Subject: Jack for our spare-wheel kits

Hello,

We supply the tool kits that car makers pack beside the spare wheel, and we need a hand-wound scissor jack for them, 200,000 a year. One untrained person must be able to lift one corner of a car with it and change a wheel.

It lifts on the sill seam, which is 6 mm thick and runs along the car. The user winds from outside the car. With a flat tyre the seam can be as low as 110 mm. The load builds up steadily as the springs extend: nothing at first touch, 8 kN at 200 mm, and 13 kN from 260 mm up. We need at least 340 mm of height.

The ground is firm, but may slope by 3 degrees in any direction. The jack should cover at least 125 x 70 mm of ground, and the head under the sill must stay level with the foot to within 3 degrees. When the user lets go of the crank, the car must stay where it is.

The kit already has a loose crank with a 150 mm throw. It ends in a hook of round bar, 8 to 10 mm thick depending on the kit. We want no more than 200 N on the crank under load, and no more than 115 turns from folded to fully raised.

Folded, the jack must fit a recess 470 mm long, 95 mm wide and 105 mm high, and weigh no more than 2.7 kg. It may lie in the boot for ten years and then be used in rain and road salt without any preparation.

Regards,
Kit purchasing

The designer's answer:

## What the car asks of the screw

In a scissor frame the screw pulls with the load divided by the tangent of the arms' angle. The brief's worst point is near 230 mm, where the load is 10.5 kN and the arms stand at 32.5°: 10.5 / tan 32.5° = 16.5 kN.

People stand beside this car, so I rate the jack higher: 14.7 kN (1,500 kg) from 235 mm up. There the arms stand at 33.6°.

- Screw: 14.7 / tan 33.6° = 22.1 kN.
- Each arm: 7.35 / sin 33.6° = 13.3 kN of compression, or 6.65 kN in each wall.

Below 235 mm the rating falls with the tangent. Folded, at 6.5°, the full load would pull 129 kN, which no screw of this size holds.

## Choices that settle the layout

The alternatives are sized at the brief's 16.5 kN, with greased friction of 0.12.

| Question | Chosen | Alternative | Why it loses |
|---|---|---|---|
| Arm length | 160 mm | 140 or 190 mm | 140 reaches 58 + 280 = 338 mm even upright; 190 folds to about 481 mm |
| Frame ends | two rivets, geared arms | one common rivet | the whole diamond could swing over about the bottom rivet |
| Screw drive | one nut, one thrust end | opposite threads, two nuts | 57 turns, but two threads take 33 N m, or 222 N on the crank |
| Thrust face | needle bearing | plain collar, 8.5 mm mean radius | adds 17 N m; about 223 N |
| Lead | 2 mm | 3 mm | 76 turns, but its 5.2° lead angle runs back if friction falls to 0.08, which holds only 4.7° |

The last line costs turns. A car that comes down by itself is worse than a longer wind, so I keep 2 mm.

## Folding flat

The rivets lie 27 mm above the ground and 31 mm below the saddle's top. Folded height is 58 + 320 sin 6.5° = 94.2 mm. For this the upper arms, 34 mm wide, lie inside the lower ones, 37.6 mm wide inside. Collars on the upper ears fill the gap at the knees to 0.3 mm a side.

The lower arms get lips turned outward, since the inside is taken. The upper arms have no room for lips and get shallow ribs. Where the lower arm's web ends, 144 mm from the rivet, each wall carries 6.65 kN on about 54 mm², a mean of 123 MPa.

## Keeping the saddle level

Each pair of arms meshes one to one, with eight teeth to the circle and rivets 35 mm apart. The two walls of an arm have their teeth half a pitch apart, so the same pressing, turned round, serves left and right.

On a 3° slope I estimate about 6 kN on the teeth. A 2 mm wall is too thin for that, so a 4 mm toothed plate is welded inside each wall. I estimate that the two 6 mm faces together yield near 7.8 kN; the bare walls would manage a third of it. A flange turned round the teeth would widen them too, as in a jack factory's pressings, but it needs more elaborate dies.

## Screw, nut and thrust end

The screw is Tr12x2. Its 9.5 mm core carries 22.1 kN / 70.9 mm² = 312 MPa. With 22 N m of torque the combined stress is about 390 MPa, against 700 MPa for cold-worked 42CrMo4. The nut is a Ø23 cross pin tapped right through; its thread sees about 70 MPa. Whether greased steel on steel bears that without galling is to be tested over repeated lifts.

At the other end the shoulder presses on a bought AXK 1226 bearing with two washers, rated at about 30 kN static. A cup with a 5 mm floor backs it on the cross pin's narrow flat. A sleeve closed round the shank keeps the screw in that pin and stops the nut at 365.2 mm. It is 101.5 mm long, and the thread starts where it ends. With a sleeve of 25.5 mm the nut would run on to 377.7 mm, and the full stroke would take 152 turns, 37 too many.

## How 200,000 a year are made

| Piece (count) | Material | Process | What it asks |
|---|---|---|---|
| Base, saddle (1 each) | S355, 2.5 mm | blank, form, pierce | one thickness, rounded bends |
| Lower, upper arms (2 each) | S355, 2 mm | progressive die | rounded tooth roots, pilot holes in the web |
| Sectors (8) | S355, 4 mm | progressive die, projection welded | symmetric outline for all walls |
| Rivets (2 + 2) | 23MnB4 | cold headed, tail spun over | length that leaves the arms free |
| Cross pins (2) | 23MnB4 | cold formed, cross drilled, one tapped, induction hardened, zinc plated | ends soft enough to stake |
| Screw (1) | 42CrMo4 | headed, thread rolled, eye drilled, phosphated | shank of 10.7 mm, from which the thread rises |
| Cup (1) | C10C | cold formed, blackened | flat floor |
| Sleeve (1) | S355, 2 mm | bent to a U, closed at assembly, blackened | open side for fitting |
| Labels (2) | PVC film | die cut | flat web |

The bearing is bought.

## Order of assembly

1. Weld two sectors into each arm.
2. Mesh the lower arms, set them in the base and rivet. Do the same with the upper arms and the saddle.
3. Powder coat both halves. The pivots stay bare inside and the rivet tails are covered.
4. Lower the upper ears between the lower ones, push in the cross pins and stake them.
5. Slide the bearing and cup along the greased screw to its shoulder. Pass the screw through the plain pin and wind it into the nut.
6. Drop the open sleeve on the shank, wind the jack up until it stands clear, and close it.
7. Label, run through the stroke and proof load.

## Check against the brief

| Target | Verdict |
|---|---|
| 8 kN at 200 mm, 13 kN from 260 mm | to be tested; the screw holds by calculation, 390 of 700 MPa; shear and bending in rivets and pins are still to be worked out |
| Under a 110 mm seam, 105 mm recess | met, 94.2 mm |
| Raised 340 mm | met, 365.2 mm, about 1 mm less with pivot play |
| 6 mm seam | met, the dip's flat floor is 8.5 mm wide and runs across the jack, so the crank's eye points out from the car |
| Ground 125 x 70 mm | met, 145 x 78 mm over the flat sole |
| 3° slope | tipping met for a centred load: 39 mm of half width under 365 mm gives 6.1°; off-centre load and teeth to be tested |
| Head level within 3° | to be tested |
| Holds by itself | met by calculation, 3.3° lead angle against about 7° of friction, or 4.7° if it falls to 0.08 |
| 200 N on the crank | met by calculation, 22.3 N m / 0.15 m = 149 N at the rating |
| 115 turns | met, 114 from stop to stop; 84 reach 340 mm |
| Hook 8 to 10 mm | met, 10.5 mm eye |
| Recess 470 x 95 mm | met, 422 x 85 mm |
| 2.7 kg | met, 2.4 kg |
| Ten years, rain and salt | to be tested |
| One untrained person | to be tested with first-time users; the labels still need their instructions |

Weak spots that stay open:

- The arms will yield first at the corner where the web ends. The peak stress there is still to be worked out, and the load test must look there.
- A proof load of 1.5 times the rating passes the bearing's 30 kN at 235 mm, so it is applied from 250 mm up (22 / tan 36.9° = 29.4 kN). The rivet holes in base and saddle then bear 9.2 kN / 22.5 mm² = 409 MPa, past the sheet's yield, and may stretch a little; if a test shows that they do, they need collars or thicker sheet.
- 200 N held against the top stop presses the sleeve with about 30 kN, or 380 MPa on average, past its yield. The cross pins are round, so its ends crush first where they touch; how far is to be tested. Before release it needs a thicker wall (3 mm brings the average to about 230 MPa) and, since it turns with the screw, a flat seat on each pin.
- The saddle is meant for a seam across both walls. A flat pad bends its corners, by my estimate to about 330 MPa at the rating.
- The eye's flats meet the shoulder without a blend; the heading die must give them a radius.

design.py (build123d, millimetres) builds the pieces and their assembly, and ends with product, the parts list, where each made piece names the folder of its shop programs. Its other words: bodies: what moves as one, the first standing still; joins: how the copies of a body hold; joints: a tree, each at 0 in the pose drawn; stops: copies that meet at the end of a range; loops: pins that close a linkage; couples: gears, screws, belts and cables; order: each copy with the way it comes from, and how far; show: about six seconds of the product at work; set: formed after fitting; carries: the load of its use; yearly: how many are made in a year; spec: the ratings, loads, sizes and flows of such a product; lead: screwed in along its way.

FILE: design.py
"""Scissor jack, 1.5 t, lifting from 95 to 365 mm in 114 turns of a loose crank."""
from math import acos, cos, degrees, pi, radians, sin, tan

from build123d import *


RATING = 14700               # newtons, from 235 mm up; below that it falls with the tangent of the arms' angle

# Linkage
ARM = 160                        # rivet to trunnion
PIVOT_X, PIVOT_Z = 17.5, 27      # rivets from the middle; base rivets above the ground
LOWEST = 6.5                     # arms above the horizontal when their heels butt
POSE, EYE_TURN = 34, -22

# Pressings
T, BRACKET_T = 2, 2.5        # arms; base and saddle
BEND_R = 3
CORNER = BEND_R + T          # outside radius of arms, base and saddle
PLAY = 0.3                   # beside an arm and round its pins, with room for the powder coat

# Arms: x from the rivet to the trunnion, z toward the open side
BACK = 18                    # pivots to the outside of the web
FOOT = CORNER - BACK         # where the wall leaves its bend
EAR_R, WEB_END = 17, 144
WEB_START = -10
UPPER_HALF, UPPER_EDGE = 17, (13, 16)     # half width outside; the wall's free edge at the rivet and at the ear
UPPER_COLLAR = 1.5                        # it spaces the nested ears
LOWER_HALF, LOWER_EDGE, LOWER_COLLAR = UPPER_HALF + UPPER_COLLAR + PLAY + T, 14, 2.5
WEB_HOLE_D, WEB_HOLES = 8, (7, 119)
RIB_X, RIB_Z, RIB_L, RIB_W, RIB_H = 74, 5.5, 104, 4, 1.2
LIP_FROM, LIP_STEP, LIP_TO, LIP_RISE = 11, 49, 138, 1.5       # it rises so many degrees toward the ear
LIPS = ((LIP_FROM, LIP_STEP, 2.1), (LIP_STEP, LIP_TO, 2.6))   # from, to, flat beyond the bend
LIP_R = 2                    # the lip is one straight bend that starts at the first tooth
LIP_FOOT = LOWER_EDGE - T - LIP_R
LABEL_X, LABEL_L, LABEL_W, LABEL_R, LABEL_T = 69, 80, 22, 2, 0.2

# Sectors: the two walls are half a pitch apart, so one pressing serves left and right. Teeth are 7 thick and 6 wide:
# a plate welded inside each wall widens them, where a jack factory's dies turn a flange round them
TEETH, SECTOR_TEETH, SECTOR_T = 8, 3, 4
PITCH = 360 / TEETH
TIP_R, ROOT_R, TOOTH_R = 21, 13, 2
PRESSURE_ANGLE, BACKLASH = 25, 0.55          # 0.3 once coated; the flanks stay free when load closes the pivots
MID_TOOTH = {1: 122, -1: 122 + PITCH / 2}    # degrees from the arm's axis, for each wall
HEEL_DROP = {1: 9.5, -1: 5}                  # folded, a heel begins so far from the rivets' line
RIVET_COLLAR = 1.5                           # with wall and plate, 7.5 of bore turns on the rivet

# Base
BASE_L, BASE_H, TOE_R = 145, 36, 4
BASE_HALF = LOWER_HALF + PLAY + BRACKET_T
WAIST_X, WAIST_R, FLARE = 31, 33, 27
ARCH_X, ARCH_R, TOE_H = 28, 28, 3.5
PANEL_L, PANEL_H, PANEL_INSET, PANEL_R, PANEL_SLOPE = 131, 2, 11, 8, 35
FOOT_HOLE_D, FOOT_HOLE_X = 8.5, 45.5

# Saddle: origin between its rivets
SADDLE_L, SADDLE_TOP, SADDLE_SKIRT, SKIRT_R = 51, 31, 9, 5
SADDLE_HALF = UPPER_HALF + PLAY + BRACKET_T
DIP, DIP_FLOOR, DIP_MOUTH, DIP_R, SADDLE_HOLE_D = 1.5, 11, 23, 10, 8

# Rivets
RIVET_D, HEAD_D, HEAD_H, HEAD_RIM = 9, 13, 2.5, 0.6
DOME_R = ((HEAD_D / 2) ** 2 + (HEAD_H - HEAD_RIM) ** 2) / 2 / (HEAD_H - HEAD_RIM)
RIVET_HOLE, BRACKET_HOLE = RIVET_D + PLAY, RIVET_D + 0.1   # the arms turn on it; it sits fast in base and saddle

# Trunnions: axis along y, flat toward +x
TRUNNION_D, TRUNNION_L, FLAT = 23, 53, 8.5
EAR_HOLE = TRUNNION_D + PLAY
LEAD_IN = 0.8                # on the trunnions' ends
JOURNAL_HOLE, NUT_MOUTH = 12.2, 13
STAKE_Y = LOWER_HALF + LOWER_COLLAR + PLAY
STAKE_W, STAKE_OUT, STAKE_IN, STAKE_H = 7, 1, 1.2, 1.4

# Thrust bearing: needle cage AXK 1226 (30 kN static; the screw pulls 22 at most) between washers AS 1226 and LS 1226
BEARING_D, NEEDLES_H, RACE_H = 26, 3, 2.75
CUP_D, CUP_H, CUP_R = 28, 10.5, 0.8
CUP_FLOOR, CUP_BORE = 5, BEARING_D + 0.2               # the floor backs the whole raceway on the trunnion's flat
NEEDLES_X = FLAT + CUP_FLOOR
RACE_X = NEEDLES_X + NEEDLES_H

# Lead screw: axis along x, origin in the plain trunnion. Tr12x2-7e to ISO 2904 locks itself, at a lead angle of 3.3 degrees
SCREW_D, LEAD, CORE_D, THREAD_ANGLE, ROOT_FLAT = 12, 2, 9.5, 30, 0.65
ROD_D = 10.7                 # the rolled thread rises from it
SEAT_D, SEAT_X, SEAT_CONE = SCREW_D - 0.05, -10, 1.5
TIP_X, TIP_CHAMFER = -371, 1
SHOULDER_X, SHOULDER_D, SHOULDER_H, SHOULDER_CONE = RACE_X + RACE_H, 22, 6, 2
EYE_X, EYE_D, EYE_T = 41, 19, 5.5
EYE_HOLE = 10.5              # takes a crank's hook of up to 10
SLEEVE_T, SLEEVE_L, SEAM, END_PLAY = 2, 101.5, 0.3, 0.2  # the nut meets it at a height of 365.2, after 114 turns
SLEEVE_X = -TRUNNION_D / 2 - END_PLAY
THREAD_END = SLEEVE_X - SLEEVE_L

CORNER_FIRST = (Align.MIN, Align.MIN)


def reach(angle):
    """A trunnion's distance from the middle."""
    return PIVOT_X + ARM * cos(radians(angle))


def arm_angle(span):
    """The arms' angle when the trunnions are so far apart."""
    return degrees(acos((span / 2 - PIVOT_X) / ARM))


def rise(angle):
    """The screw's height above the base rivets."""
    return ARM * sin(radians(angle))


def polar(r, angle):
    return r * cos(radians(angle)), r * sin(radians(angle))


def tooth():
    """One stub tooth along x; each flank is an arc through three points of the involute."""
    base_r = PIVOT_X * cos(radians(PRESSURE_ANGLE))
    involute = lambda r: tan(acos(base_r / r)) - acos(base_r / r)
    half = pi / TEETH / 2 - BACKLASH / 4 / PIVOT_X + involute(PIVOT_X)
    flank = [polar(r, degrees(half - involute(r))) for r in (base_r + 0.2, PIVOT_X + 1, TIP_R)]
    with BuildSketch(mode=Mode.PRIVATE) as sketch:
        with BuildLine():
            Polyline((ROOT_R / 2, 0), (ROOT_R / 2, flank[0][1]), flank[0])
            ThreePointArc(*flank)
            Line(flank[2], (flank[2][0], 0))
            mirror(about=Plane.XZ)
        make_face()
        fillet(sketch.vertices().group_by(Axis.X)[-1].filter_by(lambda v: abs(v.Y) > 0.1), TOOTH_R)
    return sketch.sketch


def sector():
    """The teeth on their root circle, the middle one along x."""
    one_tooth = tooth()
    with BuildSketch(mode=Mode.PRIVATE) as sketch:
        Circle(ROOT_R)
        with PolarLocations(0, SECTOR_TEETH, start_angle=-PITCH, angular_range=SECTOR_TEETH * PITCH):
            add(one_tooth)
        fillet(sketch.vertices().filter_by(lambda v: round(Vector(v).length, 2) == ROOT_R), TOOTH_R)
    return sketch.sketch


def make_sector():
    """It lies against the wall with z = 0."""
    teeth = sector()
    with BuildPart() as plate:
        with BuildSketch():
            add(teeth)
        extrude(amount=SECTOR_T)
        with BuildSketch(Plane.XY.offset(SECTOR_T)):
            Circle((RIVET_HOLE + SECTOR_T) / 2)
        extrude(amount=RIVET_COLLAR)
        Hole(RIVET_HOLE / 2)
    return plate.part


def wall(side, edge):
    """The flat face of an arm's wall, with its teeth, heel and ear."""
    teeth = sector()
    with BuildSketch(mode=Mode.PRIVATE) as sketch:
        with Locations(Rot(0, 0, -LOWEST) * Pos(-PIVOT_X, -HEEL_DROP[side])):
            Rectangle(2 * PIVOT_X, BACK, align=(Align.MIN, Align.MAX))
        add(teeth, rotation=MID_TOOTH[side])
        split(bisect_by=Plane.XZ.offset(-FOOT), keep=Keep.BOTTOM)
        Polygon((0, FOOT), (ARM, FOOT), (ARM, edge[1]), (0, edge[0]), align=None)
        with Locations((ARM, 0)):
            Circle(EAR_R)
        rim = sketch.wire().order_edges()
        corners = [a @ 1 for a, b in zip(rim, rim[1:] + rim[:1]) if (a % 1).get_angle(b % 0) > 15]
        fillet([sketch.vertices().sort_by_distance(corner)[0] for corner in corners], T / 2)
    return sketch.sketch


def upper_wall(side):
    return wall(side, UPPER_EDGE)


def lower_wall(side):
    return wall(side, (LIP_FOOT, LIP_FOOT + ARM * tan(radians(LIP_RISE))))


def channel(half, wall_face, collar):
    """What both arms share: a web, two toothed walls, rivet holes, and ears with drawn collars."""
    walls = {side: wall_face(side) for side in MID_TOOTH}
    with BuildPart(mode=Mode.PRIVATE) as arm:
        with BuildSketch(Plane.YZ.offset(WEB_START)):
            RectangleRounded(2 * half, 2 * BACK, CORNER)
            offset(amount=-T, mode=Mode.SUBTRACT)
            split(bisect_by=Plane.XZ.offset(-FOOT))
        extrude(amount=WEB_END - WEB_START)
        for side, face in walls.items():
            outside = Plane.XZ.offset(-side * half)
            with BuildSketch(outside):
                add(face)
            extrude(amount=side * T)
            with BuildSketch(outside), Locations((ARM, 0)):
                Circle((EAR_HOLE + T) / 2)
            extrude(amount=-side * collar)
            rings = arm.edges(Select.LAST).filter_by(GeomType.CIRCLE)
            fillet([e for e in rings if e.is_closed and abs(e.arc_center.Y - side * half) < 0.01], T / 2)
        for x, d in ((0, RIVET_HOLE), (ARM, EAR_HOLE)):
            with Locations(Plane.XZ * Pos(x, 0)):
                Hole(d / 2)
        with Locations(*[(x, 0) for x in WEB_HOLES]):
            Hole(WEB_HOLE_D / 2)
    return arm.part


def make_lower_arm():
    edge = Plane((0, 0, LIP_FOOT), (0, 1, 0), Vector(1, 0, 0).rotate(Axis.Y, -LIP_RISE))
    with BuildPart() as arm:
        add(channel(LOWER_HALF, lower_wall, LOWER_COLLAR))
        for start, end, flat in LIPS:
            with BuildSketch(edge.offset(start)):
                with Locations((LOWER_HALF + LIP_R, 0)):
                    Circle(LIP_R + T)
                    Circle(LIP_R, mode=Mode.SUBTRACT)
                    Rectangle(CORNER, CORNER, align=(Align.MAX, Align.MIN), mode=Mode.INTERSECT)
                with Locations((LOWER_HALF + LIP_R, LIP_R)):
                    Rectangle(flat, T, align=CORNER_FIRST)
                mirror(about=Plane.YZ)
            extrude(amount=end - start)
    return arm.part


def make_upper_arm():
    with BuildPart() as arm:
        add(channel(UPPER_HALF, upper_wall, UPPER_COLLAR))
        for side in MID_TOOTH:
            for y, mode in ((UPPER_HALF, Mode.ADD), (UPPER_HALF - T, Mode.SUBTRACT)):
                with BuildSketch(Plane((RIB_X, side * y, RIB_Z), (1, 0, 0), (0, side, 0))):
                    SlotOverall(RIB_L + 2 * RIB_H, RIB_W + 2 * RIB_H)
                extrude(amount=RIB_H, taper=45, mode=mode)
                fillet(arm.edges(Select.LAST).filter_by(Plane.XZ), T / 2)
    return arm.part


def base_plan(inset, length):
    """The waisted outline of the base."""
    x = length / 2 + PANEL_INSET * 2
    y = BASE_HALF + (x - WAIST_X) * tan(radians(FLARE))
    with BuildSketch(mode=Mode.PRIVATE) as plan:
        with BuildLine():
            for s in (-1, 1):
                FilletPolyline((-x, s * y), (-WAIST_X, s * BASE_HALF), (WAIST_X, s * BASE_HALF), (x, s * y), radius=WAIST_R)
                Line((s * x, -y), (s * x, y))
        make_face()
        if inset:
            offset(amount=-inset)
        Rectangle(length, 2 * y, mode=Mode.INTERSECT)
    return plan.sketch


def base_form(skin):
    """All that lies inside the base's outer face (skin 0) or inner face (skin BRACKET_T)."""
    grow = skin * tan(radians(PANEL_SLOPE / 2))
    outline, panel = base_plan(skin, BASE_L + 20), base_plan(PANEL_INSET - grow, PANEL_L + 2 * grow)
    with BuildPart(mode=Mode.PRIVATE) as form:
        with BuildSketch(Plane.XY.offset(skin)):
            add(outline)
        extrude(amount=BASE_H + 10)
        fillet(form.edges().group_by(Axis.Z)[0].filter_by(Axis.Y, reverse=True), CORNER - skin)
        with BuildSketch(Plane.XY.offset(skin)) as sketch:
            add(panel)
            fillet(sketch.vertices().filter_by(lambda v: abs(v.X) > PANEL_L / 2 - 1), PANEL_R + grow)
        extrude(amount=PANEL_H, taper=90 - PANEL_SLOPE, mode=Mode.SUBTRACT)
        foot, top = form.edges(Select.LAST).filter_by(Plane.XY).group_by(Axis.Z)
        fillet(foot, CORNER - skin)
        fillet(top, CORNER - BRACKET_T + skin)
    return form.part


def make_base():
    with BuildPart() as base:
        add(base_form(0))
        add(base_form(BRACKET_T), mode=Mode.SUBTRACT)
        with BuildSketch(Plane.XZ) as arch:
            right = [(BASE_L / 2, -T), (BASE_L / 2, TOE_H), (ARCH_X, BASE_H)]
            Polygon(*right, *[(-x, z) for x, z in reversed(right)], align=None)
            fillet(arch.vertices().group_by(Axis.Y)[-1], ARCH_R)
        extrude(amount=BASE_L, both=True, mode=Mode.INTERSECT)
        with BuildSketch() as toes:
            add(base_plan(-0.2, BASE_L))
            fillet(toes.vertices().filter_by(lambda v: abs(v.X) > BASE_L / 2 - 1), TOE_R)
        extrude(amount=2 * BASE_H, both=True, mode=Mode.INTERSECT)
        with GridLocations(2 * FOOT_HOLE_X, 0, 2, 1):
            Hole(FOOT_HOLE_D / 2)
        with Locations(Plane.XZ * Pos(0, PIVOT_Z)), GridLocations(2 * PIVOT_X, 0, 2, 1):
            Hole(BRACKET_HOLE / 2)
    return base.part


def saddle_form(skin):
    """All that lies inside the saddle's outer face (skin 0) or inner face (skin BRACKET_T)."""
    x, bottom = SADDLE_L / 2 + 10, -SADDLE_SKIRT - 10 - 2 * skin
    crown = [(x, SADDLE_TOP), (DIP_MOUTH / 2, SADDLE_TOP), (DIP_FLOOR / 2, SADDLE_TOP - DIP)]
    with BuildPart(mode=Mode.PRIVATE) as form:
        with BuildSketch(Plane.XZ):
            with BuildLine():
                FilletPolyline(*crown, *[(-u, v) for u, v in reversed(crown)], radius=DIP_R)
                Polyline((-x, SADDLE_TOP), (-x, bottom), (x, bottom), (x, SADDLE_TOP))
            make_face()
            if skin:
                offset(amount=-skin)
        extrude(amount=SADDLE_HALF - skin, both=True)
        shoulders = form.edges().filter_by(Axis.Y, reverse=True).filter_by_position(Axis.Z, SADDLE_TOP / 2, SADDLE_TOP + 1)
        fillet(shoulders, CORNER - skin)
    return form.part


def make_saddle():
    with BuildPart() as saddle:
        add(saddle_form(0))
        add(saddle_form(BRACKET_T), mode=Mode.SUBTRACT)
        with BuildSketch(Plane.XZ), Locations((0, -SADDLE_SKIRT)):
            RectangleRounded(SADDLE_L, 2 * SADDLE_TOP, SKIRT_R, align=(Align.CENTER, Align.MIN))
        extrude(amount=2 * SADDLE_HALF, both=True, mode=Mode.INTERSECT)
        Hole(SADDLE_HOLE_D / 2)
        with Locations(Plane.XZ), GridLocations(2 * PIVOT_X, 0, 2, 1):
            Hole(BRACKET_HOLE / 2)
    return saddle.part


def rivet(half):
    """Along z, as set: domed at both ends."""
    with BuildPart() as pin:
        with BuildSketch(Plane.XZ):
            with BuildLine():
                apex, rim = (0, half + HEAD_H), (HEAD_D / 2, half + HEAD_RIM)
                Polyline(apex, (0, 0), (RIVET_D / 2, 0), (RIVET_D / 2, half), (HEAD_D / 2, half), rim)
                RadiusArc(apex, rim, DOME_R)
            make_face()
            mirror(about=Plane.XZ)  # the upset tail
        revolve()
    return pin.part


def make_base_rivet():
    return rivet(BASE_HALF)


def make_saddle_rivet():
    return rivet(SADDLE_HALF)


def trunnion_blank(nut):
    """A D-section pin with a plain cross hole, or a tapped one that is countersunk where the screw enters."""
    with BuildPart(mode=Mode.PRIVATE) as pin:
        Cylinder(TRUNNION_D / 2, TRUNNION_L, rotation=(90, 0, 0))
        chamfer(pin.edges().filter_by(GeomType.CIRCLE), LEAD_IN)
        split(bisect_by=Plane.YZ.offset(FLAT), keep=Keep.BOTTOM)
        with Locations(Plane.ZY.offset(TRUNNION_D / 2)):
            if nut:
                CounterSinkHole(SCREW_D / 2, NUT_MOUTH / 2, counter_sink_angle=90)
            else:
                Hole(JOURNAL_HOLE / 2)
    return pin.part


def staked(blank):
    """Three lugs are pushed up from each end face, outside the ears."""
    with BuildSketch() as lugs:
        with PolarLocations(TRUNNION_D / 2 - STAKE_IN, 3, start_angle=90, angular_range=270):
            Rectangle(STAKE_IN + STAKE_OUT, STAKE_W, align=(Align.MIN, Align.CENTER))
        Circle(TRUNNION_D / 2 + STAKE_OUT, mode=Mode.INTERSECT)
    with BuildPart() as pin:
        add(blank)
        for side in (-1, 1):
            for height, mode in ((TRUNNION_L, Mode.SUBTRACT), (STAKE_H, Mode.ADD)):
                with BuildSketch(Plane.XZ.offset(side * STAKE_Y)):
                    add(lugs.sketch)
                extrude(amount=side * height, mode=mode)
    return pin.part


def make_nut_trunnion():
    return staked(trunnion_blank(nut=True))


def make_plain_trunnion():
    return staked(trunnion_blank(nut=False))


def thread_groove():
    """One right-hand turn of a trapezoidal groove about x."""
    root, mouth = CORE_D / 2, SCREW_D / 2 + 0.1
    half = ROOT_FLAT / 2 + (mouth - root) * tan(radians(THREAD_ANGLE / 2))
    with BuildPart(mode=Mode.PRIVATE) as groove:
        with BuildLine():
            path = Helix(LEAD, LEAD, root, direction=(1, 0, 0))
        with BuildSketch(Plane.XZ):
            Polygon((-ROOT_FLAT / 2, root), (ROOT_FLAT / 2, root), (half, mouth), (-half, mouth), align=None)
        sweep(path=path, is_frenet=True)
    return groove.part


def screw_end():
    """Shank, bearing seat, and the upset shoulder with its flattened eye."""
    neck_x, eye_r = SHOULDER_X + SHOULDER_H, EYE_D / 2
    with BuildPart(mode=Mode.PRIVATE) as end:
        with BuildSketch():
            with BuildLine():
                Polyline((EYE_X + eye_r, 0), (THREAD_END, 0), (THREAD_END, ROD_D / 2), (SEAT_X - SEAT_CONE, ROD_D / 2), (SEAT_X, SEAT_D / 2),
                         (SHOULDER_X, SEAT_D / 2), (SHOULDER_X, SHOULDER_D / 2), (neck_x - SHOULDER_CONE, SHOULDER_D / 2), (neck_x, eye_r), (EYE_X, eye_r))
                CenterArc((EYE_X, 0), eye_r, 0, 90)
            make_face()
        revolve(axis=Axis.X)
        with Locations(*[(neck_x + EYE_D, 0, side * (EYE_T + EYE_D) / 2) for side in (-1, 1)]):
            Box(2 * EYE_D, 2 * EYE_D, EYE_D, mode=Mode.SUBTRACT)  # the flats meet the shoulder without a blend
    return end.part


def make_lead_screw():
    r, groove, end = SCREW_D / 2, thread_groove(), screw_end()
    with BuildPart() as screw:
        with BuildSketch():
            Polygon((TIP_X, 0), (THREAD_END, 0), (THREAD_END, r), (TIP_X + TIP_CHAMFER, r), (TIP_X, r - TIP_CHAMFER), align=None)
        revolve(axis=Axis.X)
        with Locations(*[(x, 0) for x in range(TIP_X - LEAD, round(THREAD_END) + LEAD, LEAD)]):
            add(groove, mode=Mode.SUBTRACT)
        add(end)
        with Locations((EYE_X, 0)):
            Hole(EYE_HOLE / 2)
    return screw.part


def make_sleeve():
    """A strip closed round the shank behind the thread: it keeps the screw in the plain trunnion, and stops the nut at full height."""
    with BuildPart() as sleeve:
        with BuildSketch(Plane.YZ.offset(THREAD_END)):
            Circle(ROD_D / 2 + SLEEVE_T)
            Circle(ROD_D / 2, mode=Mode.SUBTRACT)
            Rectangle(SEAM, ROD_D, align=(Align.CENTER, Align.MAX), mode=Mode.SUBTRACT)
        extrude(amount=SLEEVE_L)
    return sleeve.part


def make_bearing_cup():
    """It seats the bearing and shuts out grit."""
    with BuildPart() as cup:
        with BuildSketch(Plane.YZ.offset(FLAT)):
            Circle(CUP_D / 2)
        extrude(amount=CUP_H)
        fillet(cup.edges().sort_by(Axis.X)[0], CUP_R)
        with Locations(Plane.YZ.offset(FLAT + CUP_H)):
            CounterBoreHole(JOURNAL_HOLE / 2, CUP_BORE / 2, CUP_H - CUP_FLOOR)
    return cup.part


def bearing_ring(start, height):
    with BuildPart() as ring:
        with BuildSketch(Plane.YZ.offset(start)):
            Circle(BEARING_D / 2)
            Circle(SCREW_D / 2, mode=Mode.SUBTRACT)
        extrude(amount=height)
        chamfer(ring.edges().filter_by(GeomType.CIRCLE), 0.3)
    return ring.part


def make_bearing_needles():
    """The still washer, with the needles and their cage."""
    return bearing_ring(NEEDLES_X, NEEDLES_H)


def make_bearing_race():
    """The washer that turns with the screw."""
    return bearing_ring(RACE_X, RACE_H)


def make_label():
    with BuildPart() as label:
        with BuildSketch():
            RectangleRounded(LABEL_L, LABEL_W, LABEL_R)
        extrude(amount=LABEL_T)
    return label.part


HIGHEST = arm_angle(TRUNNION_D / 2 - THREAD_END)
SIDE_X, SCREW_Z, TOP_Z = reach(POSE), PIVOT_Z + rise(POSE), PIVOT_Z + 2 * rise(POSE)

if __name__ == "__main__":
    lower_arm, upper_arm, plate, label = make_lower_arm(), make_upper_arm(), make_sector(), make_label()
    base_rivet, saddle_rivet = make_base_rivet(), make_saddle_rivet()
    sides = (Rot(0, 0, 0), Rot(0, 0, 180))  # right, left
    lower = Pos(PIVOT_X, 0, PIVOT_Z) * Rot(0, -POSE, 0)
    upper = Pos(PIVOT_X, 0, TOP_Z) * Rot(0, POSE, 0) * Rot(180, 0, 0)
    corner = Pos(SIDE_X, 0, SCREW_Z)
    spindle = corner * Rot(EYE_TURN, 0, 0)
    plates = [side * arm * Pos(0, s * (half - T)) * Rot(0, -angle, 0) * Rot(s * 90, 0, 0)
              for arm, half in ((lower, LOWER_HALF), (upper, UPPER_HALF)) for side in sides for s, angle in MID_TOOTH.items()]
    assembly = Compound(children=[
        Pos(0, 0, 0) * make_base(),  # Base-1
        *[side * lower * lower_arm for side in sides],  # Lower arm
        *[side * upper * upper_arm for side in sides],  # Upper arm
        *[place * plate for place in plates],  # Sector
        Pos(0, 0, TOP_Z) * make_saddle(),  # Saddle-1
        *[Pos(x, 0, PIVOT_Z) * Rot(90, 0, 0) * base_rivet for x in (PIVOT_X, -PIVOT_X)],  # Base rivet
        *[Pos(x, 0, TOP_Z) * Rot(90, 0, 0) * saddle_rivet for x in (PIVOT_X, -PIVOT_X)],  # Saddle rivet
        corner * make_plain_trunnion(),  # Plain trunnion-1
        sides[1] * corner * make_nut_trunnion(),  # Nut trunnion-1
        spindle * make_lead_screw(),  # Lead screw-1
        spindle * make_sleeve(),  # Sleeve-1
        corner * make_bearing_cup(),  # Bearing cup-1
        corner * make_bearing_needles(),  # Bearing needles-1
        corner * make_bearing_race(),  # Bearing race-1
        *[side * upper * Pos(LABEL_X, 0, -BACK - LABEL_T) * label for side in sides],  # Label
    ])

RED = "#b8282c paint"  # powder, put on the two riveted halves
STRIP, WIRE = "structural steel S355", "bolt steel 23MnB4"

BEARING = {"bought": "needle thrust bearing AXK 1226 with washers AS 1226 and LS 1226, 12 x 26 x 5.75", "material": "bearing steel 100Cr6", "finish": "steel"}

RIGHT, LEFT, REAR, FRONT, ABOVE, BELOW = [1, 0, 0], [-1, 0, 0], [0, 1, 0], [0, -1, 0], [0, 0, 1], [0, 0, -1]
ARMS = {"Lower arm-1": ["Sector-1", "Sector-2"], "Lower arm-2": ["Sector-3", "Sector-4"],
        "Upper arm-1": ["Sector-5", "Sector-6"], "Upper arm-2": ["Sector-7", "Sector-8"]}
THREAD = {"d": SCREW_D, "pitch": LEAD}
PLAIN_AT, NUT_AT = [SIDE_X, 0, SCREW_Z], [-SIDE_X, 0, SCREW_Z]
SWING = [LOWEST - POSE, HIGHEST - POSE]
CRANK = [360 * 2 * (SIDE_X - reach(angle)) / LEAD for angle in (LOWEST, HIGHEST)]

product = {
    "name": "Scissor jack 1.5 t",
    "yearly": 200000,
    "pieces": {
        "Base": {"folder": "base", "material": STRIP, "finish": RED},
        "Lower arm": {"folder": "lower_arm", "material": STRIP, "finish": RED},
        "Upper arm": {"folder": "upper_arm", "material": STRIP, "finish": RED},
        "Sector": {"folder": "sector", "material": STRIP, "finish": RED},
        "Saddle": {"folder": "saddle", "material": STRIP, "finish": RED},
        "Base rivet": {"folder": "base_rivet", "material": WIRE, "finish": RED, "set": True},
        "Saddle rivet": {"folder": "saddle_rivet", "material": WIRE, "finish": RED, "set": True},
        "Plain trunnion": {"folder": "plain_trunnion", "material": WIRE, "finish": "zinc steel", "set": True},
        "Nut trunnion": {"folder": "nut_trunnion", "material": WIRE, "finish": "zinc steel", "set": True,
                         "threads": [{**THREAD, "male": False, "from": [-TRUNNION_D / 2, 0, 0], "to": [FLAT, 0, 0]}]},
        "Lead screw": {"folder": "lead_screw", "material": "alloy steel 42CrMo4", "finish": "blackened steel",
                       "threads": [{**THREAD, "male": True, "from": [TIP_X, 0, 0], "to": [THREAD_END, 0, 0]}]},
        "Sleeve": {"folder": "sleeve", "material": STRIP, "finish": "blackened steel", "set": True},
        "Bearing cup": {"folder": "bearing_cup", "material": "cold-heading steel C10C", "finish": "blackened steel"},
        "Bearing needles": BEARING,
        "Bearing race": BEARING,
        "Label": {"folder": "label", "material": "PVC", "finish": "white plastic"},  # unprinted
    },
    "bodies": {
        "base": ["Base-1", "Base rivet-1", "Base rivet-2"],
        "lower right": ["Lower arm-1", *ARMS["Lower arm-1"]],
        "lower left": ["Lower arm-2", *ARMS["Lower arm-2"]],
        "upper right": ["Upper arm-1", *ARMS["Upper arm-1"], "Label-1"],
        "upper left": ["Upper arm-2", *ARMS["Upper arm-2"], "Label-2"],
        "saddle": ["Saddle-1", "Saddle rivet-1", "Saddle rivet-2"],
        "plain trunnion": ["Plain trunnion-1", "Bearing cup-1", "Bearing needles-1"],
        "nut": ["Nut trunnion-1"],
        "screw": ["Lead screw-1", "Sleeve-1", "Bearing race-1"],
    },
    "joins": [
        *[[plate, arm, "weld"] for arm, pair in ARMS.items() for plate in pair],  # three 5 mm projection welds, one behind each tooth
        *[[f"{bracket} rivet-{n}", f"{bracket}-1", "stake"] for bracket in ("Base", "Saddle") for n in (1, 2)],  # spun to length: the arms stay free
        *[[f"Label-{n}", f"Upper arm-{n}", "glue"] for n in (1, 2)],
        ["Sleeve-1", "Lead screw-1", "crimp"],
    ],
    "joints": [
        {"name": "right arm", "type": "hinge", "on": "base", "moves": "lower right", "at": [PIVOT_X, 0, PIVOT_Z], "axis": FRONT, "range": SWING},
        {"name": "left arm", "type": "hinge", "on": "base", "moves": "lower left", "at": [-PIVOT_X, 0, PIVOT_Z], "axis": REAR, "range": SWING},
        {"name": "right knee", "type": "hinge", "on": "lower right", "moves": "upper right", "at": PLAIN_AT, "axis": REAR, "range": [2 * a for a in SWING]},
        {"name": "saddle right", "type": "hinge", "on": "upper right", "moves": "saddle", "at": [PIVOT_X, 0, TOP_Z], "axis": FRONT, "range": SWING},
        {"name": "saddle left", "type": "hinge", "on": "saddle", "moves": "upper left", "at": [-PIVOT_X, 0, TOP_Z], "axis": FRONT, "range": SWING},
        {"name": "swivel", "type": "hinge", "on": "lower left", "moves": "nut", "at": NUT_AT, "axis": FRONT, "range": SWING},
        {"name": "crank", "type": "screw", "on": "nut", "moves": "screw", "at": NUT_AT, "axis": LEFT, "pitch": LEAD, "range": CRANK},
        {"name": "thrust", "type": "hinge", "on": "screw", "moves": "plain trunnion", "at": PLAIN_AT, "axis": RIGHT},
    ],
    "loops": [
        *[{"between": ["lower right", "plain trunnion"], "at": [SIDE_X, y, SCREW_Z], "axis": REAR} for y in (-LOWER_HALF, LOWER_HALF)],  # both ears
        {"between": ["upper left", "nut"], "at": NUT_AT, "axis": REAR},
    ],
    "couples": [
        {"follows": "left arm", "drive": "right arm", "ratio": 1, "between": ["Lower arm-2", "Lower arm-1"]},
        {"follows": "saddle left", "drive": "saddle right", "ratio": 1, "between": ["Upper arm-2", "Upper arm-1"]},
    ],
    "stops": [
        {"joint": "right arm", "at": SWING[0], "between": ["Lower arm-1", "Lower arm-2"]},  # the upper arms' heels butt too
        {"joint": "crank", "at": CRANK[1], "between": ["Nut trunnion-1", "Sleeve-1"]},
    ],
    "order": [
        {"put": ["Base-1"]},
        *[{"group": arm, "steps": [{"put": [arm]}, {"put": pair, "from": ABOVE if "Lower" in arm else BELOW, "travel": 120}]}
          for arm, pair in ARMS.items()],  # a jig's pins in the rivet hole and a tooth gap line each plate up with its wall
        {"group": "lower arms", "steps": [{"put": ["@Lower arm-1"]}, {"put": ["@Lower arm-2"], "from": LEFT, "travel": 30}]},
        {"put": ["@lower arms"], "from": ABOVE, "travel": 50},
        {"put": ["Base rivet-1", "Base rivet-2"], "from": FRONT, "travel": 70},
        {"group": "top", "steps": [
            {"put": ["@Upper arm-1"]},
            {"put": ["@Upper arm-2"], "from": LEFT, "travel": 30},
            {"put": ["Saddle-1"], "from": ABOVE, "travel": 50},
            {"put": ["Saddle rivet-1", "Saddle rivet-2"], "from": FRONT, "travel": 55}]},
        {"put": ["@top"], "from": ABOVE, "travel": 60},
        {"put": ["Plain trunnion-1", "Nut trunnion-1"], "from": FRONT, "travel": 65},
        {"group": "spindle", "steps": [  # thread, journal, bearing and teeth get lithium grease with MoS2
            {"put": ["Lead screw-1"]},
            {"put": ["Bearing needles-1", "Bearing race-1"], "from": LEFT, "travel": 400},
            {"put": ["Bearing cup-1"], "from": LEFT, "travel": 400}]},
        {"put": ["@spindle"], "from": RIGHT, "travel": 400, "lead": LEAD, "at": PLAIN_AT},  # slid as far as the nut, screwed from there
        {"put": ["Sleeve-1"], "path": [[0, *polar(14, 90 + EYE_TURN)], [-60, 0, 0]]},  # dropped on as a U; the jack is wound up, and dies close it from front and rear
        {"put": ["Label-1", "Label-2"], "from": ABOVE, "travel": 20},
    ],
    "show": [{"move": {"crank": CRANK[0]}, "seconds": 1.5}, {"move": {"crank": CRANK[1]}, "seconds": 3}, {"move": {"crank": 0}, "seconds": 2}],
    "carries": [{"on": ["Saddle-1"], "newtons": RATING}],
    "spec": {"grams": 2400,
             "work": [{"drive": "crank", "by": "arm", "out": "right arm", "travel": HIGHEST - LOWEST}]},  # through a loose 150 mm crank, not drawn
}
